Owners of private pools up to 10 × 5 m and 3 m deep want the floor and walls cleaned without brushing or vacuuming by hand. They need a tracked robotic pool cleaner that is put in, left to run for up to three hours, lifted out and emptied without tools. It works in chlorinated or salted water and dries in full sun.

The robot must work from our existing poolside supply and floating cable: 17 m long, 7 mm thick, three cores of 0.75 mm², with a moulded-on strain-relief sleeve, ending in an M12 A-coded plug. Full of water it may weigh 13 kg, and people will pull it over the pool's edge by its grip or its cable.

We mould plastic components and have our own presses and toolroom. Metal parts are bought outside and cost us dearly. The assembly benches have no room for anything that must cure.

| Need | Target or limit |
|---|---|
| Volume | 40,000 a year |
| Size, without cable | at most 410 × 330 × 340 mm |
| Mass, dry, without cable | at most 6.5 kg |
| Supply | 30 V DC, at most 100 W |
| Travel speed | at least 0.2 m/s |
| Coverage | floor and vertical walls, 140 m², in one run |
| Suction flow | at least 9 m³/h |
| Debris | up to 7 mm thick; holds 2 litres; keeps back grit from 0.15 mm |
| Pull on grip or cable | 130 N |
| Sealing of electrical parts | IP68 at 3 m; leak test at 0.5 bar |
| Safety | a 12 mm test finger cannot reach the pump, even with the robot open |
| Factory cost, without cable and supply | at most €170 |

**Design reasoning**

**What the pool asks**

At 3 m the water presses with 0.3 bar. The worst handling load is 130 N, upward or sideways at the grip, or along the cable. The supply leaves roughly 90 W at the robot once the cable has taken its share.

**Staying down and climbing**

1. *Only the motor box stays dry.* A sealed hull of 290 × 200 × 130 mm would hold 7.5 litres of air and lift with 74 N, against a weight of 54 N. So the hull floods, and one box holds both motors and the board. Foam in the handle and lid trims the robot to an estimated 4 N of weight in water.

2. *The pump's jet presses the robot on.* At 10 m³/h through 1,000 mm² the jet gives 1000 × 0.00278² / 0.001 = 7.7 N. Sent out at 31°, along the hood, it would press with only 4 N and push back with 6.6 N. A spout under the hood turns it up to 75°: 7.4 N of press and 2 N of push.

3. *One traction motor, no steering.* Two motors could steer the tracks. Two of this size, with the pump, draw 24 + 24 + 58 = 106 W, which is over the limit. Two smaller ones would fit, but need a second output shaft, seal pair and bridge. The cost aim decides for one. The jet is skewed by 12° and the float in the handle heels the robot on walls, so its heading changes. In three hours a 198 mm brush at 0.22 m/s sweeps 470 m², 3.4 times the surface, which leaves room for overlap.

**Driving two tracks from one shaft**

4. *Gears on one side, rollers across.* An 18-tooth pinion drives two 17-tooth gears toward each far-side wheel, all of module 2. Splined stub axles join the brush rollers to the wheels, so the rollers carry the drive to the near track. This saves a second gear train.

5. *Speed and force.* The gear motor gives 110 rpm at 1.5 N m. The front wheel turns at 110 × 18/49 = 40 rpm, which is 0.22 m/s on the track's pitch radius of 52.6 mm. Ideal pull is 17.3 W / 0.22 m/s = 78 N. Climbing nose first asks 6 N plus drag; the rest is for brushes, sand and wet plain bearings. At the 3 N m peak a tooth carries 3 / 0.018 = 167 N, or about 23 MPa at its root on a 12 mm face.

6. *Wet running gear.* Wheels, gears and axles are acetal, which runs in water without grease. The side frames are glass-filled PBT, because the far one's posts set the gears' distances. The TPU tracks are moulded short and stretched on, so there is no tensioner.

7. *Brushes.* Their sleeves leave 12.2 mm over the floor in front and 12.4 mm behind. The blades touch the floor and must fold over what they land on. Folded over its foot, a blade is 0.8 + 2.8 = 3.6 mm high, which leaves 12.2 − 3.6 = 8.6 mm in front and 8.8 mm behind, so 7 mm debris passes if the bend adds under 1.6 mm. Rollers larger by 8 mm in diameter in front and 4 mm behind would let it pass between the blades, but leave only 4.6 mm and 6.8 mm under a folded one. The price is longer, softer blades.

**Water through the robot**

8. *Path.* Water enters a 170 × 23 mm slot in the belly, lifts a flap and fills the basket. It leaves through 484 cm² of 100-micron mesh, reaches the pump beside the basket and goes out at the top. The basket lifts out under a latched lid. Bare, the basket would leave 2 mm over the throat, and grit would go round it, so a sponge ring, 3 mm thick, fills that gap. The 4 mm weep holes in the chassis' floor are covered with the same mesh. The pinion's hub passes the chassis' wall with 1 mm of room all round, so a V-ring on the hub rubs on that wall, and a web shuts the pinion's bore. The cable's hole is 0.2 mm smaller than the soft sleeve in it, because any play would let grit in. The lid's two vents beside the pump's duct must stay open, because wet mesh would hold the air in; whether grit enters there is to be tested.

9. *Pump.* 10 m³/h against an estimated 6.5 kPa is 18 W of water power. The motor gives 0.15 N m at 2,800 rpm, or 44 W, so the pump must reach 41%. Fins round the inlet and bars over the impeller leave gaps of about 8 mm at most.

**Keeping the motors dry**

10. *O-ring, not potting.* Potting would have to cure and would bury the motors. Box and cover close on a 3 mm cord in a 2.35 mm groove, a squeeze of 22%, with nine screws. Each shaft runs in two greased lip seals; the pump's are rated at 1 bar.

11. *A floating coupling.* The output shaft turns the pinion through a cross pin with 0.8 mm of play, so gear forces do not bend the shaft in its seals.

**Lifting**

12. *Handle and cable.* The handle is screwed to four bosses on the shell's far wall, and gussets behind them run down to the shell's floor, near its screws into the chassis. A sideways pull on the lower edge of the grip, at its middle, loads the upper front screw with about 130 × 103 × 0.62 / 29.5 = 280 N if the lower one does not help; nearer the front it is more. The cable's sleeve sits in a forked clamp on the same wall, so the plug takes no pull.

**Making**

- At 40,000 a year nearly every piece is injection moulded: ASA for the outer covers, the handle and the basket, glass-filled PP for the chassis and roller cores, and glass-filled PBT for box, cover and frames.
- Walls are mostly 2.5 mm with about 1° of draft.
- The basket and the chassis are moulded over their mesh. Flaps, the duct gasket and the throat's seal are die cut. The seal is stuck to the basket, which is ASA because adhesive doesn't hold on PP.
- Only the motor bracket (stamped) and the output shaft (turned and ground) are metal parts made for this robot.
- Bought: motors, seals, bush, O-ring, connector, pins and screws. Of 64 screws with heads, 57 are 3.5 mm thread-forming, in two lengths.

**Assembly and service**

1. Build the pump into the cover. Build the gear motor, shaft, seals and board into the box.
2. Plug in the leads, close the box and test it at 0.5 bar.
3. Hang the drain flap, then screw the motor block into the chassis.
4. Add the side frames, the far one with its gears and V-ring, then shell, flow guide, handle and cable.
5. Place rollers, wheels and tracks; draw in the four stub axles; fit the side plates.
6. Drop in the basket and pin on the lid.

The basket needs no tool. Tracks and brushes come off after the side plates and axles.

**Check against the brief**

| Target | Verdict |
|---|---|
| Volume | to be tested: the moulds for gears and stub axles must each give 160,000 pieces a year |
| Size | met: about 372 × 298 × 307 mm, within 410 × 330 × 340 mm |
| Mass | met: 5.5 kg, under 6.5 kg |
| Supply | met at rated load: 82 W at the motors, about 89 W with cable loss; in starts and jams the controller holds both motors together to 3.6 A, or 24 × 3.6 = 86 W, about 94 W with cable loss. In a jam the pump gives way, and presses the robot on less. The board's own loss, to be measured, may take 100 − 94 = 6 W |
| Speed | met: 0.22 m/s at rated torque, over 0.2 m/s |
| Coverage and walls | to be tested; in doubt, as shown below |
| Flow | to be tested; estimate 10 m³/h |
| Debris | thickness not shown: 12.2 − 3.6 = 8.6 mm under a folded blade leaves 1.6 mm for its bend, which is to be worked out and may need a thinner foot; basket met: 2.4 litres, over 2; grit to be tested: the mesh is 0.1 mm, and 3 mm of sponge in a gap of 3 − 1 = 2 mm seals the basket on the inlet's throat, but the lid's vents are open; if grit enters, they need valves |
| 130 N pull | to be tested on grip and cable |
| IP68, leak test | to be tested |
| Finger | met: gaps up to about 8 mm, under 12 mm |
| Three-hour run | to be tested for heat in the closed box |
| Mass when full | not shown: 13 − 5.5 = 7.5 kg is left for water inside, to be worked out |
| Salt, chlorine, sun | to be tested; wheels, tracks and brushes need UV-stabilised grades |
| Existing cable | the M12 A plug fits; the sleeve, drawn as 19.2 mm thick with a neck of 13 mm, is to be confirmed by the client |
| Cost | not costed; served by one traction motor, four equal gears, four equal axles and few metal parts |

What these choices cost:

- Without steering, coverage rests on chance: 3.4 random passes miss e^−3.4 = 3%, about 5 m². This stays open: add steering, or ask the client whether that will do.
- Climbing nose first needs a friction of (4 + 2)/7.4 = 0.8 before drag and suction help or hinder; tail first needs (4 − 2)/7.4 = 0.27. On a slick liner it may climb only tail first. A steeper jet or more foam must cure this before release.
- The brushes turn with the wheels, so their tips move only about 6% faster than the floor passes. They sweep more than they scrub.
- The roller leaves no room for a screw at the middle of the box's front, so the O-ring is squeezed least between screws. The cover's bow over those 91 mm is to be worked out, and may need a stiffer edge.
- Acetal needs a long soak test in chlorinated water, and the pinion's notch a wear test under its cross pin.

**What is to be done next**

All that is open above holds up the release. Two trials come first:

1. Drive both rollers over 7 mm debris.
2. Run the robot on 0.15 mm grit, with the lid's vents open.

design.py (build123d, millimetres) builds the pieces and their assembly, and ends with product, the parts list, where each made piece names the folder of its shop programs. Its other words: bodies: what moves as one, the first standing still; joins: how the copies of a body hold; joints: a tree, each at 0 in the pose drawn; after: joints that move first; holds_by: the pair that keeps a setting, or hand, or load; stops: copies that meet at the end of a range; couples: gears, screws, belts and cables; rolls: how it runs on the floor; cables: drawn only; order: each copy with the way it comes from, and how far; show: about six seconds of the product at work; comes_out: pulls right out; along: threaded on before the wire is fixed; limbs: a latch, tab or flap that bends as part of its piece; carries: the load of its use; yearly: how many are made in a year; spec: the ratings, loads, sizes and flows of such a product; drives: what moves each axis. Part 1 of 3:

FILE: design.py
"""Tracked pool cleaner: one gear motor drives both tracks and both brushes, a second motor turns the pump."""

import math
from functools import cache
from itertools import accumulate

from build123d import *


SIDES = (-1, 1)  # near, far
WALL = 2.5  # of most mouldings
DRAFT = 1  # degrees
FIT_DRAFT = 0.6  # on teeth and ribs, and alike on a gear's bore and its post
SLOPE, FIT_SLOPE = math.tan(math.radians(DRAFT)), math.tan(math.radians(FIT_DRAFT))
PLAY, END_PLAY = 0.3, 0.5  # of the wet plain bearings
PUSH_FIT = 0.15  # of a moulded hole on a steel shaft or pilot
DIRECTOR, DIRECTOR_TIP, WELD_SINK = 0.5, 0.25, 0.4  # ridge of an ultrasonic weld, and how much of it melts
CORNER_R, ROOT_R = 1.2, 1  # inside corners of the mouldings: between walls, and at the roots of ribs and bosses
SMALL_R = 0.7  # the same, where another piece stands close, or a glossy face behind would sink
VENT_D = 4  # holes that let air out, or the last of the water

# Thread-forming screws 3.5, and their bosses
SCREW_D, SCREW_LONG, SCREW_SHORT = 3.5, 13, 9.5
PILOT_D, PILOT_LONG, PILOT_SHORT = 2.8, 11.7, 8.8
CLEAR_D, BOSS_D, WELL_D = 4.2, 7.4, 7.6

# Gear train: a pinion, and two gears toward each wheel, in line between the axles
MODULE, PRESSURE_ANGLE, BACKLASH = 2, 20, 0.3
FRONT_TEETH, REAR_TEETH = 49, 44
GEAR_TEETH, PINION_TEETH = 17, 18
GEAR_WIDTH, PINION_HUB_D = 12, 17
GEAR_POST_D, POST_TIP_D = 12, 6

# Tracks and wheels: the wheels' teeth take both the gears and the teeth inside the track
BAND, TREAD = 2.5, 1.5
TRACK_TIGHT, TRACK_SHORT = 0.75, 0.5  # moulded so much under size all round and at each end, it is stretched 6.7 mm
PITCH_LINE = (BAND + TRACK_TIGHT) / 2  # the band bends about its middle, so far outside the wheels' teeth
TREAD_COUNT, TREAD_WIDTH, TREAD_SWEEP, TREAD_FLANK = 84, 3.2, 10, 20
LUG_COUNT, LUG_HEIGHT, LUG_ROOT, LUG_TIP = 125, 3, 3.6, 1.5
FRONT_R = MODULE * (FRONT_TEETH / 2 + 1)
# The rear teeth are cut short, so that both wheels have the stretched track's pitch of 6.75 on its pitch line
REAR_R = (FRONT_R + PITCH_LINE) * REAR_TEETH / FRONT_TEETH - PITCH_LINE
REAR_RIM = FRONT_R * REAR_TEETH / FRONT_TEETH  # the smooth flanges of both wheels run at one speed
FRONT_Z, REAR_Z = FRONT_R + BAND + TREAD, REAR_R + BAND + TREAD
WHEELBASE = MODULE * ((FRONT_TEETH + REAR_TEETH) / 2 + 4 * GEAR_TEETH + PINION_TEETH)
TAPER = math.asin((FRONT_Z - REAR_Z) / WHEELBASE)  # of each run of the track against the line through both axles
TILT = math.degrees(TAPER)  # of that line
FRONT_X = WHEELBASE / 2 * math.cos(TAPER)
REAR_X = -FRONT_X
PINION_REACH = MODULE * (FRONT_TEETH / 2 + 2 * GEAR_TEETH + PINION_TEETH / 2)  # from the front axle
INNER_GEAR = MODULE * (PINION_TEETH + GEAR_TEETH) / 2
GEAR_PLACES = (INNER_GEAR, INNER_GEAR + MODULE * GEAR_TEETH, -INNER_GEAR, -INNER_GEAR - MODULE * GEAR_TEETH)
WHEEL_PLACES = ((PINION_REACH, FRONT_R), (PINION_REACH - WHEELBASE, REAR_R))


def on_train(along, across=0):
    """x and z of a place that is measured from the pinion, along the line through both axles."""
    c, s = math.cos(TAPER), math.sin(TAPER)
    return FRONT_X + (along - PINION_REACH) * c - across * s, FRONT_Z + (along - PINION_REACH) * s + across * c


PINION_X, PINION_Z = on_train(0)

# Each side's running gear, from the middle outward; places on frames and plates are along and across the train
FRAME_Y, FRAME_WALL = 100, 3
FRAME_FACE_Y = FRAME_Y + FRAME_WALL
TRACK_Y, OUTER_Y = 104, 145
WEB_Y = 139.5  # inner face of the wheels' webs and of the side plates
HUB_Y, HUB_D, AXLE_HEAD_D = 149, 48, 25
CAP_INSET = 3.1  # the wheel's pale rim shows round its cap
PLATE_SCREWS = [(-58, 0), (58, 0)]
PLATE_GAP, PLATE_FLARE = 1, 15  # round the wheels
PLATE_END = PINION_REACH - FRONT_R / 2
PLATE_CRESCENT = (-19, 1000, 1.2)  # across, radius, depth

# Behind wheels and side plates
LUG_Y, BEARING_Y, AXLE_END_Y = 139, 112, 82  # ends of the track's teeth, the frames' bearings and the stub axles
JOURNAL_D, SPLINE_TEETH, SPLINE_PLAY = 18, 6, 0.25
WHEEL_SPLINE, ROLLER_SPLINE = (19, 23.2, 4.4), (13.5, 16.6, 3.2)  # root diameter, size over the teeth, a tooth's width
HUB_RIB_COUNT, GUSSET_REACH = 6, 34
GATE_PIP_AT, GATE_PIP_D = 17.5, 3  # a wheel is gated on this pip, which stands in the hollow of its cap
PLATE_SEAT_Y, PLATE_RIBS, PLATE_RIB_LENGTH = 131, (12, -30), 96
FRAME_SEAT_Y, FRAME_RIBS, FRAME_RIB_LENGTH = 105, (-39, 39), 176
FRAME_SCREWS = [(along, up) for along in (-52, 52) for up in (-29, 29)]
GEAR_COVER_Y = TRACK_Y + GEAR_WIDTH + 2 * PLAY
GEAR_COVER_SCREWS = [(along, up) for along in (-20, 20) for up in (-28, 28)]
IDLER_D, IDLER_WIDTH, IDLER_POST_D = 22, 12, 8
IDLER_Y = GEAR_COVER_Y + WALL + 3
IDLER_UP = (FRONT_R - PINION_REACH * math.sin(TAPER) - TRACK_TIGHT - LUG_HEIGHT - IDLER_D / 2) / math.cos(TAPER)

# Rollers
ROLLER_Y, BRUSH_R, BRUSH_WALL = 99.5, 43.5, 2.5
REAR_BRUSH_R = 38  # it leads in reverse; both brushes let debris of 7 mm pass, even under a folded blade
SLIT_COUNT, SLIT_PITCH, SLIT_WIDTH = 5, 43, 2.5
SLIT_ANGLES = (11, 77)  # degrees from a blade
BLADE_COUNT, BLADE_ROOT, BLADE_TIP = 4, 2.8, 1.6
BLADE_WIPE = 0.2  # the blades press so far on the floor
FRONT_REACH, REAR_REACH = [z + TRACK_TIGHT + BLADE_WIPE for z in (FRONT_Z, REAR_Z)]  # the stretched tracks lift the axles
CORE_DISCS = (-98, -66, -22, 22, 66, 98)
WEB_PROUD = 1  # the cores' webs stand so far into the brushes
CORE_HOLE_D, CORE_NOTCH = 12, 7  # holes in one web and notches in the discs, through which every cell floods

# Shell, in plan at the seam
SHELL_FRONT, SHELL_REAR = 137, -160
SHELL_NEAR, SHELL_FAR = -119, 91
NEAR_CORNER_Y, NEAR_CORNER_R, FAR_CORNER_R = -103, 21, 20
DECK_Z = 112  # the shell stands on the chassis here
SEAM_Z, SEAM_SLOPE = 206, 0.125  # at x = 0
SEAM_STEP, SEAM_FRONT_Z = (82, 100), 229  # between these x the seam steps up to its level at the front
SEAM_BLEND = 28
SHELL_LEAN = 1.2  # degrees; the shell narrows downward at the rear too
CREASE = ((-160, 117), (-152, 122), (-136, 135), (-112, 140), (-84, 138), (-60, 131),
          (-38, 126), (20, 133), (95, 143), (125, 152), (137, 160))  # x, z
TUCK = ((-160, 0), (-130, 5), (-60, 10), (0, 14), (60, 11), (115, 4), (137, 5))  # x, how far the wall draws in under the crease
SHELL_CRESCENT = (-66, 84, 168, 183, 10, 3.5)  # from x, to x, z at both tips, height, depth
NOTCH_X, NOTCH_Y = 131, 46  # the front's recess, which takes the latch
ARCH = ((-150, 112), (-134, 126), (-110, 130), (-80, 127), (-30, 112))  # x, z: recess over the rear of the near track
ARCH_Y = -94
CHIN_X, CHIN_Y, CHIN_Z = 109, 64, 120  # recess over the front roller
CORNER_FLAT = (99, -99.5, 139)  # from x, at y, up to z: the flat under a ledge at the near front corner
SHELL_SCREWS = [(-148, -55), (-148, 55), (90, -70), (90, 70)]
# x and y in the shell's floor: between the basket's ledges, then the way up for the motor cover and its ears
SHELL_OPENINGS = ((-131, -20, -82, 73), (-42, 83, -82, 80), (60, 90, -56, 56), (9, 27, -87.5, -60))
RIB_TIP, RIB_FOOT, RIB_TOP = 1.1, DECK_Z + 1, 184  # the shell's ribs: thickness at their tops, and z
RIB_ROOT = RIB_TIP + 2 * FIT_SLOPE * (RIB_TOP - RIB_FOOT)
ROOT_SUNK = 0.05  # their fillets run out so far inside the wall
GUSSET_Y, SADDLE_RIBS = 45, 6.5  # the gussets behind the handle reach in to this y; ribs on both sides of the front screw

# Lid, nozzle and latch
LID_LEAN, LID_REAR_LEAN = 4, 15  # degrees
LID_STEP, SHOULDER_R = 0.6, 12
LID_CRESCENT = (-72, 80, 239, 254, 8, 3)
CROWN_X, CROWN_Z = 65, 277  # highest point
CROWN_ALONG, CROWN_ACROSS = 700, 2200  # radii
CROWN_TWIST = 6000  # the rear falls away toward the handle
NOZZLE_X, NOZZLE_Z, NOZZLE_W = 89, 306, 48  # top of the mouth
NOZZLE_ANGLE, MOUTH_LEAN = 31, 32  # degrees
NOZZLE_YAW = -12  # no axis steers: the skew jet and the floating handle turn the robot on the walls
NOZZLE_BLEND = 4
LID_RIB, LID_VENTS = 1.6, [(1, 44), (1, 56), (54, 47), (66, 47)]  # two vents over the basket, two beside the duct
LATCH_Y, LATCH_TOP, LATCH_BOTTOM = 43, 261, 175
LATCH_WALL, LATCH_ROOT, LATCH_RIB_Y = 2.2, 247, 38
LATCH_BARBS, LATCH_GRIP, LATCH_SWING = (-24, 0, 24), 1.8, 8  # y, depth, degrees
CATCH_Z, CATCH_DEPTH, CATCH_PLAY = 203, 2.6, 0.5
LATCH_EDGE, RIM_CHAMFER = 0.8, (1.2, 4)  # what the lead-in leaves of the latch's lower edge; the rim that it rides over
RIM_END_LEAN = 8  # degrees: the ends of that chamfer, where the mould's halves shut on each other

# The lid's hinge
HINGE_X, HINGE_Y = -167, (-55, 45)
HINGE_Z = SEAM_Z + SEAM_SLOPE * HINGE_X
KNUCKLE_D, KNUCKLE_WIDTH = 9, 9
HINGE_PIN, PIN_RIDGE_D = (4, 20), 4.25  # ISO 8745: the ridges of its grooved half bite into the shell
SHELL_PIN_D, LID_PIN_D = HINGE_PIN[0], HINGE_PIN[0] + PLAY
LID_RAISED, LID_OPENS = 110, 195  # degrees: clear of the basket; folded back until the nozzle lies on the ground

# Handle: two welded halves that flood round a foam float
HANDLE_Y, HANDLE_SPLIT_Y, HANDLE_OUT_Y = 101, 106, 143
HANDLE_FRONT, HANDLE_REAR = 131, -168
HANDLE_BOTTOM, HANDLE_KNEE = 137, 159
HANDLE_TOP = ((123, 266), (10, 271), (-163, 240))  # x, z
HANDLE_CORNER_R, HANDLE_EDGE_R = 16, 7
HANDLE_SEAMS = (-88, 222)  # x at the rear and z at the front, where the grip ends
HANDLE_GROOVE = (1.2, 0.4)  # width, depth
GRIP, HANDLE_FOOT, HANDLE_TONGUE = 27, 46, 2
HANDLE_PADS, HANDLE_PAD_Z = ((-158, -130), (93, 125)), (141, 181)  # x and z
HANDLE_SCREW_X, HANDLE_SCREW_Z = (-141, 104), (151.5, 170.5)
HANDLE_SCREWS = [(x, z) for x in HANDLE_SCREW_X for z in HANDLE_SCREW_Z]
BOSS_END_Y, ACCESS_D = 100.5, 8  # the shell's bosses for handle and cable clamp; the driver's holes in the handle
HANDLE_FLOAT_Z, HANDLE_VENT = 185, (10, 261)

# Chassis
DECK = (-141, 117, -103, 99)  # x and y
GUARD_X, GUARD_Y = (-97, 94), -122  # guards over the near track
GUARD_LENGTH, GUARD_HEIGHT = 44, 9

# Under the chassis
FLOOR_Z, TUB_Y, BRUSH_GAP = 12, 90, 1.5
INTAKE_X, INTAKE_LENGTH, INTAKE_WIDTH = -56, 23, 170
THROAT_WIDTH, THROAT_KNEE, THROAT_Z = 126, 45, 130.3
THROAT_SEAL = (3, 1, 2.5)  # sponge ring between throat and basket: thickness, squeeze, width
THROAT_LEAD_IN = (1.4, 4)
DRAIN_X, DRAIN_D = -16.5, 12
DRAIN_COUNT, DRAIN_PITCH = 6, 19
DRAIN_KEEPER_X = -34.5
DRAIN_RECESS, DRAIN_Z = (-41.5, -5, 61), 19  # x and half the width; z: flap, keeper and screws lie above the floor's underside
WEEP_HOLES, WELL_Z = [(30, -72), (30, 72)], 15.5  # z: the seats of the motor block's screws
FLAP_THICK, FLAP_MARGIN = 1.5, 6  # a flap bends so far from the middle of its keeper
KEEPER, KEEPER_SCREWS = (9.5, 108), (-34, 34)  # width and length of the strip that clamps a flap; y
COLLAR_D, COLLAR_HEIGHT = 5.8, 1.25  # the keeper seats on two collars, which leave the flap squeezed 17%
PEG_D, PEG_HEIGHT = 4.5, COLLAR_HEIGHT + WALL  # between the collars
DRAIN_FLAP = (34, DRAIN_PITCH * DRAIN_COUNT + 2)  # length, width

# Motor box
BOX_PLAN = ((-24, -70), (60, -70), (79, -16), (79, 16), (63, 63), (-24, 63))  # inside, at the rim
BOX_WALL, BOX_CORNER_R = 3, 10
BOX_BOTTOM, BOX_RIM = 24, 104
BOX_FLANGE, BOX_FLANGE_THICK = 8.2, 4.2
BOX_NOSE = ((69, 24), (70, 66), (84, 96))  # x, z: the box gives way to the front roller
BOX_FEET = [(10, 40), (10, -50), (48, -22), (48, 24)]  # the first stands in a round socket, the second in a slot
FOOT_Z, FOOT_SOCKET, FOOT_PLAY = WELL_Z + WALL, 3.5, 0.2
COVER_SCREWS = [(-34.5, -52), (-34.5, -12), (-34.5, 28), (-28.5, 67.5), (18, -80.5), (30, 73.5), (65, -76.5), (80, -45.5), (80, 45.5)]
COVER_RIBS, COVER_TOP = (-12, 6), BOX_RIM + BOX_WALL
COVER_GUSSET = 26  # height at the tower; they run to the two front screws, between which the roller leaves no room for a third
COVER_EAR_D, COVER_LIP, COVER_PLAY = 10, 7, 0.4  # the lip places the cover in the box, and keeps it flat between the screws
RIM_LEAD_IN = 0.8  # on the box's rim: it leads the lip in, and clears its root
CORD = 3  # O-ring, squeezed 22%
GROOVE_AT, GROOVE_WIDTH, GROOVE_DEPTH = 4.1, 3.9, 2.35
BOSS_TOP, SADDLE_Y = 35, -34  # under bracket and board; under the gear motor

# Floating cable: an M12 plug on the motor box, and a sleeve that a forked clamp anchors to the shell's far wall
SOCKET_AT, SOCKET_HOLE, SOCKET_FLANGE = (23, 43), 16.2, 4  # M16 x 1.5 in the cover; M12 x 1, A-coded, to IEC 61076-2-101
PLUG_THREAD, PLUG_LENGTH = 8.5, 45
CABLE_EXIT, CABLE_HOLE, CABLE_D = (SOCKET_AT[0], 172), 19, 7  # x and z; the plug passes through the hole, which grips the sleeve
SLEEVE_D, SLEEVE_NECK, SLEEVE_Y = 19.2, 13, (85, 143)
CLAMP, CLAMP_BRIDGE, CLAMP_SCREWS = (46, 25, 4), 15, (-17, 17)  # width, height, thickness; height over the cable; x from the cable
BRACES = ((159, -128, 91), (185, -140, 110), (192, -100, 110))  # z, from x, to x: level ribs under and over the clamp
BRACE_Y, BRACE_TIP, BRACE_RUN_OUT = BOSS_END_Y - 0.5, 1.6, 12  # the clamp slides down past their tips

# Traction drive: a planetary gear motor of 36 mm on a bracket, and its output shaft
GEARBOX_Y, GEARBOX_D = 44, 36
GEARBOX_LENGTH, GEAR_MOTOR_LENGTH = 39.5, 57
GEARBOX_PILOT, GEARBOX_PCD = 22, 28
GEARBOX_HOLES = [(x * GEARBOX_PCD / math.sqrt(8), y * GEARBOX_PCD / math.sqrt(8)) for x in SIDES for y in SIDES]
MOTOR_SHAFT_D, MOTOR_FLAT, GEAR_SHAFT_LENGTH = 8, 7, 20
BRACKET_THICK, BRACKET_BEND, BRACKET_CORNER = 1.2, 1.5, 4
BRACKET_WIDTH, BRACKET_TOE_Y = 36, 60
BRACKET_HOLES, BRACKET_FOOT_HOLE = (GEARBOX_PILOT + 0.1, 3.4), CLEAR_D  # the foot is screwed down once the bush has centred the shaft
BRACKET_SCREWS = [(PINION_X + x, 54) for x in (-12, 12)]
SHAFT_D, SHAFT_TIP_D, SHAFT_DRILL_D = 16, 10, 7.8
SHAFT_START, SHAFT_SHOULDER, SHAFT_END = 47.5, 79, 86
SHAFT_BORE_DEPTH = GEARBOX_Y + GEAR_SHAFT_LENGTH - SHAFT_START  # the motor's shaft stops on the bore's flat floor
SHAFT_CHAMFER, SHAFT_FILLET, STUB_CHAMFER = 0.5, 0.6, 0.8
SHAFT_LEAD_IN = (0.9, 2)  # it spares the seals' lips
SET_SCREW_Y, SET_SCREW = (52.5, 59), (4, 5)  # ISO 4026
CROSS_PIN_Y, CROSS_PIN = 82.5, (3, 16)  # ISO 8752
COUPLING_PLAY, NOTCH_LEAD_IN = 0.8, 1.5  # tip and pin float in the pinion
DRIVE_SEAL, PUMP_SEAL = (SHAFT_D, 30, 5), (MOTOR_SHAFT_D, 22, 6)  # bore, outside, width; two on each shaft, with silicone grease between
DRIVE_SEAL_Y = 66
BUSH_D, BUSH_LENGTH, BUSH_FLANGE = 18, 4, (24, 1)  # in one bore with the drive's seals

# Control board
BOARD_AT, BOARD_SIZE, BOARD_THICK = (41, -6), (42, 100), 1.6
BOARD_CORNER_R, BOARD_HOLE_D = 3, 3.8
BOARD_HOLES = [(x, y) for x in (-16, 16) for y in (-45, 45)]
# x, y and JST series: the two motors' plugs are of different series, so that their leads cannot be swapped
PLUGS = {"supply": (0, 38, "VH"), "pump": (-9, -1, "VH"), "traction": (-6, -42, "XH")}
PLUG_PITCH = {"VH": 3.96, "XH": 2.5}

# Pump
PUMP_X, PUMP_Z = 50, 175  # the motor's face
PUMP_D, PUMP_LENGTH = 52, 80
PUMP_PILOT, PUMP_PCD = 18, 40
PUMP_FLAT_Z, PUMP_SHAFT_Z = 196, 212
IMPELLER_D, IMPELLER_HUB_D, IMPELLER_Z = 58, 14, 198
VANE_COUNT, VANE_THICK = 3, 2.2
VANE_SWEEP, VANE_RISE = 100, 10.5
VANE_OUTLINE = (21, 26.8, 28.8, 28.8, 28.8, 27.7, 23)  # radii, from the leading edge
GUIDE_D, GUIDE_TOP_D, GUIDE_REACH = IMPELLER_D + 2, 69, 35
GUIDE_Z, GUIDE_KNEE, GUIDE_TOP = 195, 221, 250
GUIDE_BAR_COUNT, GUIDE_BAR = 6, (1.8, 9, 8.8)  # thickness, height, pitch: they take out the swirl and keep fingers off the vanes
FIN_COUNT, FIN = 16, (25, 29.3, 2.2)  # radii and thickness: they guard the pump's inlet, with gaps under 8
FIN_FOOT = PUMP_Z + 0.2  # they rise out of the tower's rounded top
GUIDE_SEATS = (0, 4, 7, 8, 11, 15)  # these fins, counted from the front, carry the flow guide's lower rim and centre it on the impeller
SEAT_R, SEAT_PILOT = 33, (GUIDE_D / 2, 2)  # their shoulder's reach; radius and height of their pilot, which has 0.2 of play
PILLAR_Y, PILLAR_Z = 49, 185
GATE_LAND = (4.5, 7.3, 4)  # width, reach from the well's axis, length: a flat on the guide's screw wells, where it is gated

# Jet spout: under the hood it sends the water steeply up through the mouth, so that the jet presses the robot down
JET_ANGLE, JET_AHEAD = 75, 18.5  # degrees over level; its axis from the top of the mouth
JET_SECTION, JET_WALL, JET_VANE = (31, 42), 1.8, 1.2  # along and across; two vanes leave 1000 mm2
JET_TOP, JET_PLATE_D = 272.5, 77
JET_SCREW_Y, JET_EAR_D = 44, 11
SPONGE, SQUEEZE = 5, 1.5  # the soft seals on the flow guide and on the basket, and how far the lid presses them
GASKET_WIDTH, BASKET_SEAL = 5.5, (6, 4)  # width; width and depth of the slot
JET_PLATE_Z = GUIDE_TOP - SQUEEZE + SPONGE
JET_SCREWS = [(PUMP_X + GUIDE_REACH, way * JET_SCREW_Y) for way in SIDES]

BASKET = (-137, 8, -88, 79)  # x and y at the rim
BASKET_Z, BASKET_TOP, BASKET_LIFT = DECK_Z + WALL, 228, 125
BASKET_WALL, BASKET_CORNER_R = 2.2, 6
WINDOW_Z, MULLION = (120, 215), 5
SIDE_WINDOWS, END_WINDOWS = (2, 60), (3, 45)  # count, width
MESH_THICK, MESH_LAP = 0.3, 2.5
HUMP = (-83, -41.9, 67.7)  # x, and half the width: a socket on the throat
HUMP_Z = THROAT_Z + THROAT_SEAL[0] - THROAT_SEAL[1] + BASKET_WALL
INTAKE_KEEPER_X = -76
INTAKE_FLAP = (40, THROAT_WIDTH + 8)  # length, width
BAR_X, BAR_WIDTH = -65, 20
BAR_HEIGHT, BAR_POCKETS = 9, 4
SOCKET_LEAD_IN = (1.2, 4)
LEAD_PLAY, LEAD_KNEE, LEAD_TOP = 0.6, 138, 178  # sloping ribs on all four sides bring the basket over the throat
NEAR_LEAD_TOP = 170  # the near ones end under the shell's crescent
REAR_LEADS, FRONT_LEADS, SIDE_LEADS = (-30, 30), (-14, 14), (-108, -24)  # y, y, x

# Foam float in the lid, which offsets part of the handle's lift
FLOAT, FLOAT_Z = (18, 112, -98, -60), (190, 256)  # x and y; z
FLOAT_PEGS, FLOAT_PEG_D, FLOAT_TIGHT = [(40, -79), (90, -79)], 3.6, 0.6


# Shapes that many pieces share

def turned(*profile):
    """A solid of revolution about Z, from (radius, z) corners."""
    with BuildPart() as solid:
        with BuildSketch(Plane.XZ):
            Polygon(*profile, align=None)
        revolve(axis=Axis.Z)
    return solid.part


def peg(d, start, end, slope=SLOPE):
    """A drafted post or core pin along Z, of diameter d at its small end."""
    return turned((0, start), (d / 2 + slope * abs(end - start), start), (d / 2, end), (0, end))


def rod(d, start, end):
    return peg(d, start, end, 0)


def pilot(mouth, floor):
    """A drafted hole along Z, in which a screw forms its thread."""
    return peg(PILOT_D - 2 * FIT_SLOPE * abs(floor - mouth), mouth, floor, FIT_SLOPE)


def hexagon(flats, start, end):
    """A drafted hexagon along Z, of that size across flats at its small end."""
    with BuildPart() as key:
        for z, size in ((start, flats + 2 * FIT_SLOPE * abs(end - start)), (end, flats)):
            with BuildSketch(Plane.XY.offset(z)):
                RegularPolygon(size / 2, 6, major_radius=False)
        loft(ruled=True)
    return key.part


def block(x0, x1, y0, y1, start, end, radius=0, slope=SLOPE):
    """A drafted block along Z with these sizes at start; it narrows toward end, or widens if the slope is negative."""
    with BuildPart() as solid:
        for z, less in ((start, 0), (end, slope * abs(end - start))):
            with BuildSketch(Plane.XY.offset(z)):
                with Locations(((x0 + x1) / 2, (y0 + y1) / 2)):
                    if radius:
                        RectangleRounded(abs(x1 - x0) - 2 * less, abs(y1 - y0) - 2 * less, radius - less)
                    else:
                        Rectangle(abs(x1 - x0) - 2 * less, abs(y1 - y0) - 2 * less)
        loft(ruled=True)
    return solid.part


def slab(corners, y0, y1):
    """An outline of (x, z) corners, drawn across from y0 to y1."""
    with BuildPart() as solid:
        with BuildSketch(Plane.XZ.offset(-y0)):
            Polygon(*corners, align=None)
        extrude(amount=abs(y1 - y0), dir=(0, y1 - y0, 0))
    return solid.part


def rib(corners, at, root, turn=0):
    """A drafted upright rib from (reach, z) corners, that thick at its root: along X at y = at, or with a turn of 90 along Y at x = at."""
    heights, middle = [z for _, z in corners], -at if turn else at
    sides = block(-200, 200, middle - root / 2, middle + root / 2, min(heights) - 1, max(heights) + 1, slope=FIT_SLOPE)
    return Rot(0, 0, turn) * (slab(corners, middle - root, middle + root) & sides)


def director(x0, x1, y0, y1, face, way):
    """The ridge of an ultrasonic weld on this base, which stands up (1) or down (-1) from a face."""
    return block(x0, x1, y0, y1, face, face + way * DIRECTOR, slope=(min(x1 - x0, y1 - y0) - DIRECTOR_TIP) / (2 * DIRECTOR))


def across(x, z, side, y=0, turn=0):
    """A place whose Z points outward on the far (1) or near (-1) side; turn is measured from forward toward up."""
    return Plane((x, side * y, z), (math.cos(math.radians(turn)), 0, math.sin(math.radians(turn))), (0, side, 0)).location


def inside_corners(part, edges=None):
    """The edges, among these or among all, along which two faces of the part meet in a sharp hollow."""
    sides = {}
    for face in part.faces():
        for edge in face.edges():
            sides.setdefault(edge, []).append((face, edge))

    def hollow(edge):
        (first, along), (second, _) = sides[edge][0], sides[edge][-1]
        return first.normal_at(edge @ 0.5).cross(second.normal_at(edge @ 0.5)).dot(along % 0.5) < -0.4

    return (part.edges() if edges is None else edges).filter_by(hollow)


def read(rows, x):
    """The value at x of a table of (x, value) rows."""
    x = min(max(x, rows[0][0]), rows[-1][0])
    return next(a[1] + (b[1] - a[1]) * (x - a[0]) / (b[0] - a[0]) for a, b in zip(rows, rows[1:]) if x <= b[0])


# The skin of shell and lid: lofts through rings that follow one plan

@cache
def plan():
    """Points round the plan, each with its inward normal, from the rear end of the far wall to its front end."""
    with BuildSketch() as outline:
        with BuildLine():
            Polyline((SHELL_FRONT, NEAR_CORNER_Y), (SHELL_FRONT, SHELL_FAR), (SHELL_REAR, SHELL_FAR), (SHELL_REAR, NEAR_CORNER_Y))
            ThreePointArc((SHELL_REAR, NEAR_CORNER_Y), ((SHELL_FRONT + SHELL_REAR) / 2, SHELL_NEAR), (SHELL_FRONT, NEAR_CORNER_Y))
        make_face()
        fillet(outline.vertices().group_by(Axis.Y)[0], NEAR_CORNER_R)
        fillet(outline.vertices().group_by(Axis.Y)[-1], FAR_CORNER_R)
    spots = {}
    for edge in outline.edges().sort_by(Axis.Y)[:-1]:
        count = max(4, round(edge.length / 14))
        for k in range(count + 1):
            point, way = edge @ (k / count), edge % (k / count)
            normal = Vector(-way.Y, way.X)
            spots[round(point.X, 2), round(point.Y, 2)] = point, normal if normal.dot(point) < 0 else -normal
    return sorted(spots.values(), key=lambda spot: math.atan2(-spot[0].X, spot[0].Y) % math.tau)


def ring(place, arched=False, smooth=False):
    """A closed wire through place(point, inward normal); its far side is straight, or arches with the lid's crown.
    A smooth one runs into that side without a kink, so that a fillet can follow it."""
    points = [place(*spot) for spot in plan()]
    run = [0, *accumulate((b[0] - a[0]).length for a, b in zip(plan(), plan()[1:]))]
    (rear, _), (front, inward), shares = plan()[0], plan()[-1], [k / 12 for k in range(13)]
    arch = [place(front + (rear - front) * share, inward) for share in shares]
    tangents = [(points[0] - points[-1]).normalized()] * 2 if smooth else None
    return Wire([Edge.make_spline(points, tangents, parameters=run, scale=not smooth),
                 Edge.make_spline(arch, parameters=shares) if arched else Edge.make_line(points[-1], points[0])])


def seam_z(x):
    return SEAM_Z + SEAM_SLOPE * x


def below_seam():
    """All that lies under the seam between shell and lid."""
    (rise, level), far = SEAM_STEP, 300
    with BuildPart() as solid:
        with BuildSketch(Plane.XZ) as side:
            Polygon((-far, 0), (far, 0), (far, SEAM_FRONT_Z), (level, SEAM_FRONT_Z), (rise, seam_z(rise)), (-far, seam_z(-far)), align=None)
            fillet(side.vertices().filter_by(lambda v: abs(v.X) < far), SEAM_BLEND)
        extrude(amount=far, both=True)
    return solid.part


def crescent(sizes, point):
    """For a point of the plan: the height of the crescent's tips' line, its own height and its depth there."""
    start, end, z0, z1, height, depth = sizes
    share = (point.X - start) / (end - start)
    full = math.sin(math.pi * share) ** 1.3 if 0 < share < 1 and point.Y < 0 else 0
    return z0 + (z1 - z0) * share, height * full, depth * full


@cache
def notch(wall):
    """The recess down the front: it leans back from the seam, upward and downward, and has a step for the latch."""
    x, far, lean = NOTCH_X - wall, SHELL_FRONT + 30, math.tan(math.radians(LID_LEAN))
    rows = ((DECK_Z - 10, x - 11, 2.7), (LATCH_BOTTOM - 6, x - CATCH_DEPTH - 1.2, 1.3), (CATCH_Z + wall - 0.1, x - CATCH_DEPTH - 0.5, 0.6),
            (CATCH_Z + wall, x - 0.5, 0.55),
            (SEAM_FRONT_Z, x, 0), (CROWN_Z + 10, x - lean * (CROWN_Z + 10 - SEAM_FRONT_Z), 1.2))
    with BuildPart() as recess:
        for z, floor, wider in rows:
            half = NOTCH_Y + wider + 0.6 * wall
            with BuildSketch(Plane.XY.offset(z)) as row:
                Polygon((floor, -half), (far, -half - (far - floor) / 2), (far, half + (far - floor) / 2), (floor, half), align=None)
                if not wall:
                    fillet(row.vertices().group_by(Axis.X)[0], CORNER_R)
        loft(ruled=True)
    return recess.part


def arch_outline(grow):
    with BuildSketch(Plane.XZ) as outline:
        with BuildLine():
            (x0, z0), (x1, z1) = ARCH[0], ARCH[-1]
            points = [(x0 - 1.3 * grow, z0), *[(x + (x - ARCH[2][0]) / 40 * grow * (x < ARCH[2][0]), z + grow) for x, z in ARCH[1:-1]],
                      (x1 + 2.6 * grow, z1)]
            Spline((points[0][0] - 3, z0 - 5), *points, (points[-1][0] + 12, z1 - 5))
            Line((points[0][0] - 3, z0 - 5), (points[-1][0] + 12, z1 - 5))
        make_face()
    return outline.sketch


def guard_outline(x, grow):
    half, top = GUARD_LENGTH / 2 + 1.3 * grow, DECK_Z + GUARD_HEIGHT + grow
    return [(x - half - 4, DECK_Z - 4), (x + half + 4, DECK_Z - 4), (x + half - (top - DECK_Z), top), (x - half + (top - DECK_Z), top)]


def recesses(wall):
    """What the shell leaves free at its foot: the arch, the front guard's room, the chin over the roller and the corner's flat."""
    x, y, z = CORNER_FLAT
    with BuildPart() as rooms:
        extrude(Pos(0, ARCH_Y + wall, 0) * arch_outline(wall), amount=40, dir=(0, -1, 0))
        add(slab(guard_outline(GUARD_X[1], wall + 1), ARCH_Y + wall, ARCH_Y - 40))
        add(block(-200, 200, -200, ARCH_Y + wall - 0.1, DECK_Z - 6, CHIN_Z + 20), mode=Mode.INTERSECT)
        add(block(CHIN_X - wall, 200, -CHIN_Y - wall, CHIN_Y + wall, DECK_Z - 5, CHIN_Z + wall, 6 + wall, 0.2))
        add(block(x - wall, 200, -200, y + wall, DECK_Z - 5, z + wall, 5 + wall, 0.05))
    return rooms.part


@cache
def shell_body(wall=0):
    """The shell as one solid up to above the seam; with a wall, the room inside it."""
    lean = math.tan(math.radians(SHELL_LEAN))

    def at(point, inward, z, more=0):
        return point + inward * (wall + more + lean * (SEAM_FRONT_Z - z)) + Vector(0, 0, z)

    def near(point):
        return read(((0, 1), (SHELL_FAR - FAR_CORNER_R - 10, 1), (SHELL_FAR - 2, 0)), point.Y)

    def foot(point, inward):
        crease = read(CREASE, point.X)
        return at(point, inward, DECK_Z + wall,
                  read(TUCK, point.X) * near(point) * (1 - wall / (crease + wall / 2 - DECK_Z)) + 0.3 * crescent(SHELL_CRESCENT, point)[2])

    def crease(point, inward):
        return at(point, inward, read(CREASE, point.X) + wall / 2, crescent(SHELL_CRESCENT, point)[2])

    def under(point, inward):
        z, height, depth = crescent(SHELL_CRESCENT, point)
        return at(point, inward, z - height - 1 + wall / 5, depth)

    def over(point, inward):
        return at(point, inward, crescent(SHELL_CRESCENT, point)[0] + wall / 5)

    def top(point, inward):
        return at(point, inward, SEAM_FRONT_Z + 6 + wall)

    with BuildPart() as body:
        add(Solid.make_loft([ring(place, smooth=bool(wall)) for place in (foot, crease, under, over, top)], ruled=True))
        add([notch(wall), recesses(wall)], mode=Mode.SUBTRACT)
    return body.part


def crown_z(x, y):
    fall = (x - CROWN_X) ** 2 / (2 * CROWN_ALONG) + y ** 2 / (2 * CROWN_ACROSS)
    return CROWN_Z - fall + (y - NEAR_CORNER_Y) * (x - NOZZLE_X) / CROWN_TWIST


def nozzle_plane(rise):
    """A plane through the top of the mouth that faces the way the nozzle points, so many degrees upward."""
    return Plane(Pos(NOZZLE_X, 0, NOZZLE_Z) * Rot(0, 0, NOZZLE_YAW) * Rot(0, 90 - rise, 0) * Rot(0, 0, 90))


def nozzle(wall):
    """The hood over the outlet: an arch that rises forward out of the lid."""
    radius, flare = NOZZLE_W / 2 - wall, 3
    with BuildPart() as hood:
        with BuildSketch(nozzle_plane(NOZZLE_ANGLE).offset(10)):
            with BuildLine():
                x, y = radius * math.cos(math.radians(flare)), radius * math.sin(math.radians(flare)) - NOZZLE_W / 2
                foot = x + NOZZLE_W * math.tan(math.radians(flare))
                ThreePointArc((x, y), (0, -wall), (-x, y))
                Polyline((-x, y), (-foot, y - NOZZLE_W), (foot, y - NOZZLE_W), (x, y))
            make_face()
        extrude(amount=-130)
        split(bisect_by=nozzle_plane(MOUTH_LEAN), keep=Keep.BOTTOM)
        split(bisect_by=Plane.XY.offset(CROWN_Z - 12 - wall), keep=Keep.TOP)
    return hood.part


@cache
def lid_body(wall=0):
    """The lid without its nozzle as one solid, down to under the seam; with a wall, the room inside it."""
    radius, middle = SHOULDER_R - wall, Vector(0, (SHELL_NEAR + SHELL_FAR) / 2)

    def at(point, inward, z, more=0):
        rise, lean = z - seam_z(point.X), math.tan(math.radians(LID_LEAN))
        rake = (math.tan(math.radians(LID_REAR_LEAN)) - lean) * (min(point.X, 0) / SHELL_REAR) ** 2
        return point + inward * (wall + more + LID_STEP + lean * rise) + Vector(rake * rise, 0, z)

    def skirt(point, inward):
        return at(point, inward, seam_z(SHELL_REAR) - 4 - wall)

    def under(point, inward):
        z, height, depth = crescent(LID_CRESCENT, point)
        return at(point, inward, min(z, crown_z(point.X, point.Y) - 19) - height - 1 - wall / 5)

    def over(point, inward):
        z, height, depth = crescent(LID_CRESCENT, point)
        return at(point, inward, min(z, crown_z(point.X, point.Y) - 19) - wall / 5, depth)

    def shoulder(angle, share=1):
        def place(point, inward):
            edge = at(point, inward, crown_z(point.X, point.Y) - SHOULDER_R, crescent(LID_CRESCENT, point)[2])
            edge += inward * radius * (1 - math.cos(math.radians(angle)))
            x, y = middle.X + (edge.X - middle.X) * share, middle.Y + (edge.Y - middle.Y) * share
            if share < 0.1:  # the flat at the middle of the top
                z = crown_z(middle.X, middle.Y)
                slope_x, slope_y = crown_z(middle.X + 1, middle.Y) - z, crown_z(middle.X, middle.Y + 1) - z
                return Vector(x, y, z - wall - 0.1 + (x - middle.X) * slope_x + (y - middle.Y) * slope_y)
            return Vector(x, y, crown_z(x, y) - wall - radius * (1 - math.sin(math.radians(angle))))
        return ring(place, True)

    sides = [*[ring(place, True) for place in (skirt, under, over)], shoulder(LID_LEAN)]
    edge = [shoulder(angle) for angle in (LID_LEAN, 25, 47, 68, 90)]
    top = [shoulder(90, share) for share in (1, 0.77, 0.54, 0.31, 0.08)]
    skin = [Face(sides[0]), *Shell.make_loft(sides, ruled=True).faces(), *Shell.make_loft(edge).faces(), *Shell.make_loft(top).faces(),
            Face(top[-1])]
    with BuildPart() as body:
        add(Solid(Shell(skin)).fix())
        add(notch(wall), mode=Mode.SUBTRACT)
    return body.part


@cache
def handle_outline(less):
    """The handle seen from the side: a bow on two legs."""
    (x0, z0), (x1, z1), (x2, z2) = HANDLE_TOP
    with BuildSketch() as outer:
        with BuildLine():
            Polyline((x0, z0), (HANDLE_FRONT, SEAM_Z - 20), (HANDLE_FRONT, HANDLE_BOTTOM), (HANDLE_REAR, HANDLE_BOTTOM),
                     (HANDLE_REAR, SEAM_Z - 20), (x2, z2))
            ThreePointArc((x2, z2), (x1, z1), (x0, z0))
        make_face()
        fillet(outer.vertices().filter_by(lambda v: v.Y > SEAM_Z), HANDLE_CORNER_R)
        fillet(outer.vertices().filter_by(lambda v: abs(v.Y - SEAM_Z + 20) < 0.1), 300)
    with BuildSketch() as bow:
        add(outer.sketch)
        with BuildSketch(mode=Mode.SUBTRACT) as opening:
            with BuildLine():
                Polyline((x0 - GRIP + 3, z0 - GRIP + 3), (HANDLE_FRONT - HANDLE_FOOT, HANDLE_BOTTOM - 5),
                         (HANDLE_REAR + HANDLE_FOOT + 6, HANDLE_BOTTOM - 5), (x2 + GRIP - 3, z2 - GRIP + 6))
                ThreePointArc((x2 + GRIP - 3, z2 - GRIP + 6), (x1, z1 - GRIP), (x0 - GRIP + 3, z0 - GRIP + 3))
            make_face()
            fillet(opening.vertices().filter_by(lambda v: v.Y > SEAM_Z), HANDLE_CORNER_R)
        fillet(bow.vertices().group_by(Axis.Y)[0], HANDLE_EDGE_R + 3)
        if less:
            offset(amount=-less)
    return bow.sketch


def handle_body(wall=0):
    """The handle's outer half as one solid; with a wall, the room inside it."""
    with BuildPart() as body:
        extrude(Plane.XZ.offset(-HANDLE_SPLIT_Y + bool(wall)) * handle_outline(wall),
                amount=HANDLE_OUT_Y - HANDLE_SPLIT_Y - wall + bool(wall), dir=(0, 1, 0), taper=1.5)
        fillet(body.faces().sort_by(Axis.Y)[-1].edges(), HANDLE_EDGE_R - wall)
        slant = Plane((0, HANDLE_SPLIT_Y + 4, HANDLE_BOTTOM), z_dir=(0, HANDLE_BOTTOM - HANDLE_KNEE, HANDLE_OUT_Y - HANDLE_SPLIT_Y))
        split(bisect_by=slant.offset(wall), keep=Keep.TOP)
        if wall == WALL:
            fillet(body.faces().filter_by(slant).edges().filter_by(lambda e: e.center().Y > HANDLE_SPLIT_Y), CORNER_R)
    return body.part


# Shell, lid, latch and handle

def knuckle(y, way, bore):
    """A hinge knuckle at y with its web to the rear wall: under the seam on the shell (-1), over it on the lid (1)."""
    radius, half = KNUCKLE_D / 2, KNUCKLE_WIDTH / 2
    wall_x = SHELL_REAR + 2 if way < 0 else SHELL_REAR + 1.8
    top = (wall_x + (2.2 if way > 0 else 0), seam_z(wall_x) + way * 8)
    with BuildPart() as lug:
        with Locations(across(HINGE_X, HINGE_Z, 1, y)):
            add(rod(KNUCKLE_D, -half, half))
        for offset_y in (-half + 1.5, half - 1.5):
            web = [(HINGE_X, HINGE_Z), (wall_x, seam_z(wall_x)), top, (HINGE_X, HINGE_Z + way * (radius - 0.2))]
            add(slab(web, y + offset_y - 1.3, y + offset_y + 1.3))
        with Locations(across(HINGE_X, HINGE_Z, 1, y)):
            add(rod(bore, -half - 1, half + 1), mode=Mode.SUBTRACT)
    return lug.part


def shell_knuckles():
    return HINGE_Y[0] - KNUCKLE_WIDTH - END_PLAY, HINGE_Y[1] + KNUCKLE_WIDTH + END_PLAY


def clamp_screws():
    return [(CABLE_EXIT[0] + x, CABLE_EXIT[1]) for x in CLAMP_SCREWS]


def basket_lead(edge, way, wall, foot, top=LEAD_TOP):
    """The outline of a rib that leads the basket's side at edge in from a wall; way points from the basket to that wall."""
    def beside(z):
        return edge + way * (LEAD_PLAY - SLOPE * (BASKET_TOP - z)), z

    return [beside(foot), beside(LEAD_KNEE), (wall, top), (wall, foot)]


def shell_ribs():
    """On the rear and far walls: the basket's leads, the gussets that carry the handle down to the chassis' screws, and the ribs
    behind the cable's clamp. Their roots are rounded on a plain corner that lies just inside the shell's walls and floor."""
    (x0, _, _, y1), foot, top, root = BASKET, RIB_FOOT, RIB_TOP, RIB_ROOT
    (screw_x, screw_y), front, lean = SHELL_SCREWS[-1], HANDLE_SCREW_X[1], math.tan(math.radians(SHELL_LEAN))
    floor, corner = DECK_Z + WALL - ROOT_SUNK, HANDLE_SCREW_X[0] - SHELL_REAR  # its curve ends behind the rear gusset
    inset = WALL - ROOT_SUNK + lean * (SEAM_FRONT_Z - floor)
    gusset = [(GUSSET_Y, foot), (GUSSET_Y + 1, foot + 14), (SHELL_FAR - 11, top), (SHELL_FAR, top), (SHELL_FAR, foot)]
    saddle = [(screw_x - 6, foot), (screw_x - 5.7, foot + 9), (front, foot + 28), (front, foot)]
    behind = [(y1 + 2, foot), (y1 + 3.5, top - 6), (SHELL_FAR, top), (SHELL_FAR, foot)]
    with BuildPart() as ribs:
        add(block(SHELL_REAR, front + 4, REAR_LEADS[0] - 4, SHELL_FAR, DECK_Z, top + 1.5 * ROOT_R, slope=0))
        add(block(SHELL_REAR + inset, 200, -200, SHELL_FAR - inset, floor, top + WALL, corner - inset, -lean), mode=Mode.SUBTRACT)
        add([rib(basket_lead(x0, -1, SHELL_REAR, foot), y, root) for y in REAR_LEADS])
        add([rib(basket_lead(y1, 1, SHELL_FAR, foot), x, root, 90) for x in SIDE_LEADS])
        add([rib(gusset, x, root, 90) for x in HANDLE_SCREW_X])
        add([rib(saddle, screw_y + way * SADDLE_RIBS, root - 0.4) for way in SIDES])
        add([rib(behind, x, root, 90) for x, _ in clamp_screws()])
        fillet(inside_corners(ribs.part), ROOT_R)
        add(shell_body(WALL / 2), mode=Mode.INTERSECT)
    return ribs.part


def near_leads():
    """The basket's leads on the shell's near wall."""
    outline = basket_lead(BASKET[2], -1, SHELL_NEAR, RIB_FOOT, NEAR_LEAD_TOP)
    return [rib(outline, x, RIB_ROOT, 90) & shell_body(WALL / 2) for x in SIDE_LEADS]


def brace(z, x0, x1):
    """A level rib on the outside of the far wall, which carries the cable's pull to the handle's gussets."""
    root, tip = SHELL_FAR - WALL, BRACE_TIP / 2
    foot = tip + FIT_SLOPE * (BRACE_Y - root)
    with BuildPart() as web:
        with BuildSketch(Plane.YZ.offset(x0)):
            Polygon((root, z - foot), (BRACE_Y, z - tip), (BRACE_Y, z + tip), (root, z + foot), align=None)
        extrude(amount=x1 - x0)
        with BuildSketch(Plane.XY.offset(z)):
            Polygon((x0, root), (x1, root), (x1 - BRACE_RUN_OUT, BRACE_Y), (x0 + BRACE_RUN_OUT, BRACE_Y), align=None)
        extrude(amount=WALL, both=True, mode=Mode.INTERSECT)
    return web.part


def rim_chamfer():
    """What is taken off the rim where the latch rides over it."""
    depth, height = RIM_CHAMFER
    corners = [(NOTCH_X - depth * (1 + way), SEAM_FRONT_Z + way * height) for way in (0.5, -1.5)]
    ends = block(0, 200, -LATCH_Y - 0.5, LATCH_Y + 0.5, corners[1][1] - 1, corners[0][1] + 1, slope=-math.tan(math.radians(RIM_END_LEAN)))
    return slab([*corners, (NOTCH_X + 2 * depth, corners[0][1])], -2 * LATCH_Y, 2 * LATCH_Y) & ends


def make_shell():
    def on_floor(edge):
        return min((edge @ 0).Z, (edge @ 1).Z) < CHIN_Z + WALL + 1

    def behind_notch(edge):
        return edge.center().X > NOTCH_X and abs(edge.center().Y) > NOTCH_Y and abs((edge % 0.5).Z) > 0.9

    with BuildPart() as shell:
        add(shell_body())
        add(shell_body(WALL), mode=Mode.SUBTRACT)
        add(below_seam(), mode=Mode.INTERSECT)
        corners = inside_corners(shell.part)
        fillet(corners.filter_by(lambda e: on_floor(e) or behind_notch(e) and e.center().Y > 0 and e.center().Z < CATCH_Z), CORNER_R)
        add(near_leads())
        fillet(inside_corners(shell.part, shell.edges(Select.NEW)), ROOT_R)
        add(shell_ribs())
        add([knuckle(y, -1, SHELL_PIN_D) for y in shell_knuckles()])
        add(rim_chamfer(), mode=Mode.SUBTRACT)
        add([block(*opening, DECK_Z - 1, DECK_Z + WALL + 1, 5, 0) for opening in SHELL_OPENINGS], mode=Mode.SUBTRACT)
        with Locations(*SHELL_SCREWS):
            add(rod(CLEAR_D, DECK_Z - 1, DECK_Z + WALL + 1), mode=Mode.SUBTRACT)
        with Locations(*[across(x, z, 1) for x, z in (*HANDLE_SCREWS, *clamp_screws())]):
            add(peg(BOSS_D, SHELL_FAR - 3, BOSS_END_Y))
            fillet(inside_corners(shell.part, shell.edges(Select.NEW)).filter_by(lambda e: e.center().Y > SHELL_FAR - WALL), SMALL_R)
            add(pilot(BOSS_END_Y, BOSS_END_Y - PILOT_LONG), mode=Mode.SUBTRACT)
        add([brace(*sizes) for sizes in BRACES])
        fillet(inside_corners(shell.part, shell.edges(Select.NEW)), SMALL_R)
        with Locations(across(*CABLE_EXIT, 1)):
            add(rod(CABLE_HOLE, SHELL_FAR - 6, SHELL_FAR + 2), mode=Mode.SUBTRACT)
        fillet(inside_corners(shell.part).filter_by(lambda e: behind_notch(e) and e.center().Z > CATCH_Z), CORNER_R)
    return shell.part


def duct(*rows):
    """The pump's duct through rows of (z, diameter, reach toward the nozzle)."""
    with BuildPart() as solid:
        for z, d, reach in rows:
            with BuildSketch(Plane.XY.offset(z)):
                with Locations((PUMP_X + reach / 2, 0)):
                    SlotCenterToCenter(reach, d)
        loft(ruled=True)
    return solid.part


def basket_ring(inner, outer, start, end, slope=0):
    """A ring over the basket's rim, between two distances from the middle of its wall."""
    x0, x1, y0, y1 = BASKET
    with BuildPart() as solid:
        for grow, lean, mode in ((outer, -slope, Mode.ADD), (inner, slope, Mode.SUBTRACT)):
            less = BASKET_WALL / 2 - grow
            add(block(x0 + less, x1 - less, y0 + less, y1 - less, start, end, BASKET_CORNER_R - less, lean), mode=mode)
    return solid.part


def jet_place():
    """On the jet's axis, with Z along the jet and X ahead."""
    return nozzle_plane(JET_ANGLE).location * Rot(0, 0, -90) * Pos(JET_AHEAD, 0)


def jet_at(z):
    """The level place where the jet's axis passes this height, with X ahead."""
    axis = Plane(jet_place())
    return Pos(axis.origin + axis.z_dir * ((z - axis.origin.Z) / axis.z_dir.Z)) * Rot(0, 0, NOZZLE_YAW)

def make_lid():
    low, high, (along, wide) = JET_PLATE_Z + WALL, CROWN_Z + 1, JET_SECTION
    with BuildPart() as ribs:
        grow = 2 * FIT_SLOPE * (high - low)
        collar = GUIDE_TOP_D + 2 * LID_RIB  # it carries the jet spout
        add(duct((low, collar, GUIDE_REACH), (high, collar + grow, GUIDE_REACH)))
        for x, y in JET_SCREWS:
            add([Pos(x, y) * peg(BOSS_D - 0.8, high, low, FIT_SLOPE), block(x - 0.8, x + 0.8, y / 2, y, high, low + 1, slope=FIT_SLOPE)])
        add(duct((low, GUIDE_TOP_D, GUIDE_REACH), (high, GUIDE_TOP_D - grow, GUIDE_REACH)), mode=Mode.SUBTRACT)
        add(basket_ring(-LID_RIB / 2, LID_RIB / 2, BASKET_TOP - SQUEEZE + SPONGE, high, FIT_SLOPE))  # it carries the basket's seal
        with Locations(*FLOAT_PEGS):
            add(peg(FLOAT_PEG_D, high, FLOAT_Z[1] - 22, FIT_SLOPE))
        add(lid_body(WALL / 2), mode=Mode.INTERSECT)
    with BuildPart() as lid:
        add(lid_body())
        add(nozzle(0))
        root = [edge for edge in lid.edges(Select.NEW) if nozzle_plane(MOUTH_LEAN).to_local_coords(edge @ 0.5).Z < -1]
        fillet(root, NOZZLE_BLEND)
        add([lid_body(WALL), below_seam()], mode=Mode.SUBTRACT)
        add(nozzle(WALL), mode=Mode.SUBTRACT)
        add(ribs.part)
        feet = inside_corners(lid.part).filter_by(lambda e: e.center().X < NOTCH_X - 8 and max((e @ 0).Z, (e @ 1).Z) < CROWN_Z - WALL)
        fillet(feet.sort_by(SortBy.LENGTH, reverse=True), SMALL_R)
        fillet(inside_corners(lid.part).sort_by(SortBy.LENGTH)[-1], CORNER_R)  # behind the latch's recess
        add([Pos(x, y) * pilot(low, JET_TOP) for x, y in JET_SCREWS], mode=Mode.SUBTRACT)
        half = along / 2 / math.sin(math.radians(JET_ANGLE)) + PLAY
        with Locations(jet_at(CROWN_Z - 1)):  # the sill gives way to the jet
            add(block(-half, half, -wide / 2 - PLAY, wide / 2 + PLAY, -5, 2, along / 2, 0), mode=Mode.SUBTRACT)
        with Locations(*LID_VENTS):
            add(rod(VENT_D, CROWN_Z - 14, high), mode=Mode.SUBTRACT)
        add([knuckle(y, 1, LID_PIN_D) for y in HINGE_Y])
        tongue = [(latch_face(z) + x, z) for x, z in ((-3.5, SEAM_FRONT_Z), (-1.2, SEAM_FRONT_Z), (-1.2, LATCH_TOP - 1), (-3.5, LATCH_TOP))]
        for way in SIDES:  # two tongues place the latch for its weld
            sides = block(0, SHELL_FRONT, way * (LATCH_RIB_Y - 0.1), way * (LATCH_RIB_Y + 1.7), SEAM_FRONT_Z, LATCH_TOP, slope=FIT_SLOPE)
            add(slab(tongue, -NOTCH_Y, NOTCH_Y) & sides)
    return lid.part


def jet_level(z):
    """The level plane at this height, as the jet spout sees it."""
    return Plane(jet_place().inverse() * Pos(0, 0, z))


def jet_tube(grow, slope):
    """The spout's passage along Z, grown all round; it narrows upward by this slope."""
    along, wide = [size / 2 + grow for size in JET_SECTION]
    foot = (jet_place().inverse() * jet_at(JET_PLATE_Z)).position.Z - 7
    return block(-along, along, -wide, wide, foot, foot + 36, along - 0.5, slope)


def make_jet_spout():
    """A plate that shuts the lid's collar, and on it a leaning tube with two vanes. Z is the jet's axis."""
    under, pitch, vane_root = jet_level(JET_PLATE_Z), (JET_SECTION[0] + JET_VANE) / 3, JET_VANE + 0.6
    foot, lean = jet_tube(0, 0).bounding_box().min.Z, math.sin(math.radians(JET_ANGLE))
    with BuildSketch(under) as plate:
        with Locations((PUMP_X + GUIDE_REACH / 2, 0)):
            SlotCenterToCenter(GUIDE_REACH, JET_PLATE_D)
        with Locations((JET_SCREWS[0][0], 0)):
            SlotCenterToCenter(2 * JET_SCREW_Y, JET_EAR_D, rotation=90)
    with BuildSketch(under) as holes:
        with Locations(*[(x - WALL / 2 / math.tan(math.radians(JET_ANGLE)), y) for x, y in JET_SCREWS]):
            Circle(CLEAR_D / 2 + 0.1)
    with BuildPart() as passage:
        add(jet_tube(-0.2, -FIT_SLOPE))
        with Locations((-pitch / 2, 0), (pitch / 2, 0)):
            add(block(-vane_root / 2, vane_root / 2, -JET_PLATE_D, JET_PLATE_D, foot - 1, foot + 37, slope=FIT_SLOPE), mode=Mode.SUBTRACT)
        fillet(passage.edges(Select.NEW).filter_by(lambda e: e.bounding_box().size.Z > 1), ROOT_R)
    with BuildPart() as spout:
        add(jet_tube(JET_WALL + 0.2, FIT_SLOPE))
        split(bisect_by=jet_level(JET_TOP), keep=Keep.BOTTOM)
        split(bisect_by=under, keep=Keep.TOP)
        extrude(plate.sketch, amount=WALL / lean, dir=(0, 0, 1))
        fillet(inside_corners(spout.part), ROOT_R)
        with Locations(jet_level(JET_PLATE_Z + WALL)):  # three cones centre it in the collar
            with Locations((PUMP_X - GUIDE_TOP_D / 2 + 2.8, 0), *[(JET_SCREWS[0][0] - 8, way * (GUIDE_TOP_D / 2 - 2.7)) for way in SIDES]):
                add(peg(2.6, -0.5, 3, 0.4))
        add(passage.part, mode=Mode.SUBTRACT)
        extrude(holes.sketch, amount=WALL / lean, dir=(0, 0, 1), mode=Mode.SUBTRACT)
    return spout.part


def make_duct_gasket():
    """Soft sponge with an adhesive back."""
    with BuildPart() as gasket:
        with BuildSketch():
            SlotCenterToCenter(GUIDE_REACH, JET_PLATE_D)
            SlotCenterToCenter(GUIDE_REACH, JET_PLATE_D - 2 * GASKET_WIDTH, mode=Mode.SUBTRACT)
        extrude(amount=SPONGE)
    return gasket.part


def latch_face(z):
    """x of the latch's inner face."""
    return NOTCH_X + 2.5 - max(z - SEAM_FRONT_Z, 0) * math.tan(math.radians(LID_LEAN))


def latch_panel(front, back):
    """The latch's bent panel, between these distances from its inner face."""
    heights = (LATCH_BOTTOM, SEAM_FRONT_Z, LATCH_TOP)
    return [*[(latch_face(z) + back, z) for z in heights], *[(latch_face(z) + front, z) for z in heights[::-1]]]


def make_latch():
    tip, hook, face = NOTCH_X - 0.5 - LATCH_GRIP, CATCH_Z - CATCH_PLAY, latch_face(CATCH_Z)
    with BuildPart() as latch:
        add(slab(latch_panel(LATCH_WALL, 0), -LATCH_Y, LATCH_Y))
        fillet(latch.edges().filter_by(lambda e: e.length < LATCH_WALL + 0.1 and abs(e.center().Z - SEAM_FRONT_Z) > 1), 4)
        for z in (LATCH_TOP - 3, LATCH_ROOT + 0.8):  # ribs whose ridges are welded to the lid
            half = [(1, 0.8), (DIRECTOR - 2.5, 0.7), (DIRECTOR - 2.5, 0.45), (-2.5, DIRECTOR_TIP / 2)]
            section = [*[(x, z + up) for x, up in half], *[(x, z - up) for x, up in half[::-1]]]
            add(slab([(latch_face(h) + x, h) for x, h in section], -LATCH_RIB_Y, LATCH_RIB_Y))
        for y in LATCH_BARBS:
            add(slab([(face + 1, hook + 0.1), (tip, hook), (tip, LATCH_BOTTOM), (face + 1, LATCH_BOTTOM)], y - 1, y + 1))
        # One slope of 13 degrees leads from the lower edge up to the barbs' tips
        lead_in = [(tip, hook - 1), (tip - 1, hook - 1), (tip - 1, LATCH_BOTTOM), (face + LATCH_WALL - LATCH_EDGE, LATCH_BOTTOM)]
        add(slab(lead_in, -LATCH_Y, LATCH_Y), mode=Mode.SUBTRACT)
        add(slab([(face + 1, hook + 0.1), (tip, hook), (tip, hook - 1), (face + 1, hook - 1.9)], LATCH_BARBS[0], LATCH_BARBS[-1]))
    return latch.part


def handle_layer(less, y0, y1, taper):
    """The handle's outline, drawn in by less, between two planes."""
    with BuildPart() as solid:
        extrude(Plane.XZ.offset(-y0) * handle_outline(less), amount=abs(y1 - y0), dir=(0, y1 - y0, 0), taper=taper)
    return solid.part


def handle_seams():
    """Two thin slices across the handle, where its grip ends."""
    (rear_x, front_z), half = HANDLE_SEAMS, HANDLE_GROOVE[0] / 2
    return [block(rear_x - half, rear_x + half, HANDLE_Y - 1, HANDLE_OUT_Y + 1, SEAM_Z, NOZZLE_Z, slope=0),
            block(0, HANDLE_FRONT + 1, HANDLE_Y - 1, HANDLE_OUT_Y + 1, front_z - half, front_z + half, slope=0)]


def handle_holes(grow=0):
    """Through the outer half: the driver's way to the screws, which also floods and drains the handle, and the vent at its top."""
    holes = [*[(spot, ACCESS_D) for spot in HANDLE_SCREWS], (HANDLE_VENT, VENT_D)]
    return [across(*spot, 1) * peg(d + grow, HANDLE_SPLIT_Y + 4, HANDLE_OUT_Y + 1, FIT_SLOPE) for spot, d in holes]


def make_handle():
    with BuildPart() as seams:
        add(handle_seams())
        add(handle_body(HANDLE_GROOVE[1]), mode=Mode.SUBTRACT)
    with BuildPart() as handle:
        add(handle_body())
        add([handle_body(WALL), seams.part, *handle_holes()], mode=Mode.SUBTRACT)
        step = HANDLE_SPLIT_Y + HANDLE_TONGUE + DIRECTOR - WELD_SINK  # for the weld
        add(handle_layer(WALL / 2, HANDLE_SPLIT_Y, step, 3), mode=Mode.SUBTRACT)
        split(bisect_by=Plane.XZ.offset(-HANDLE_SPLIT_Y), keep=Keep.BOTTOM)
    return handle.part
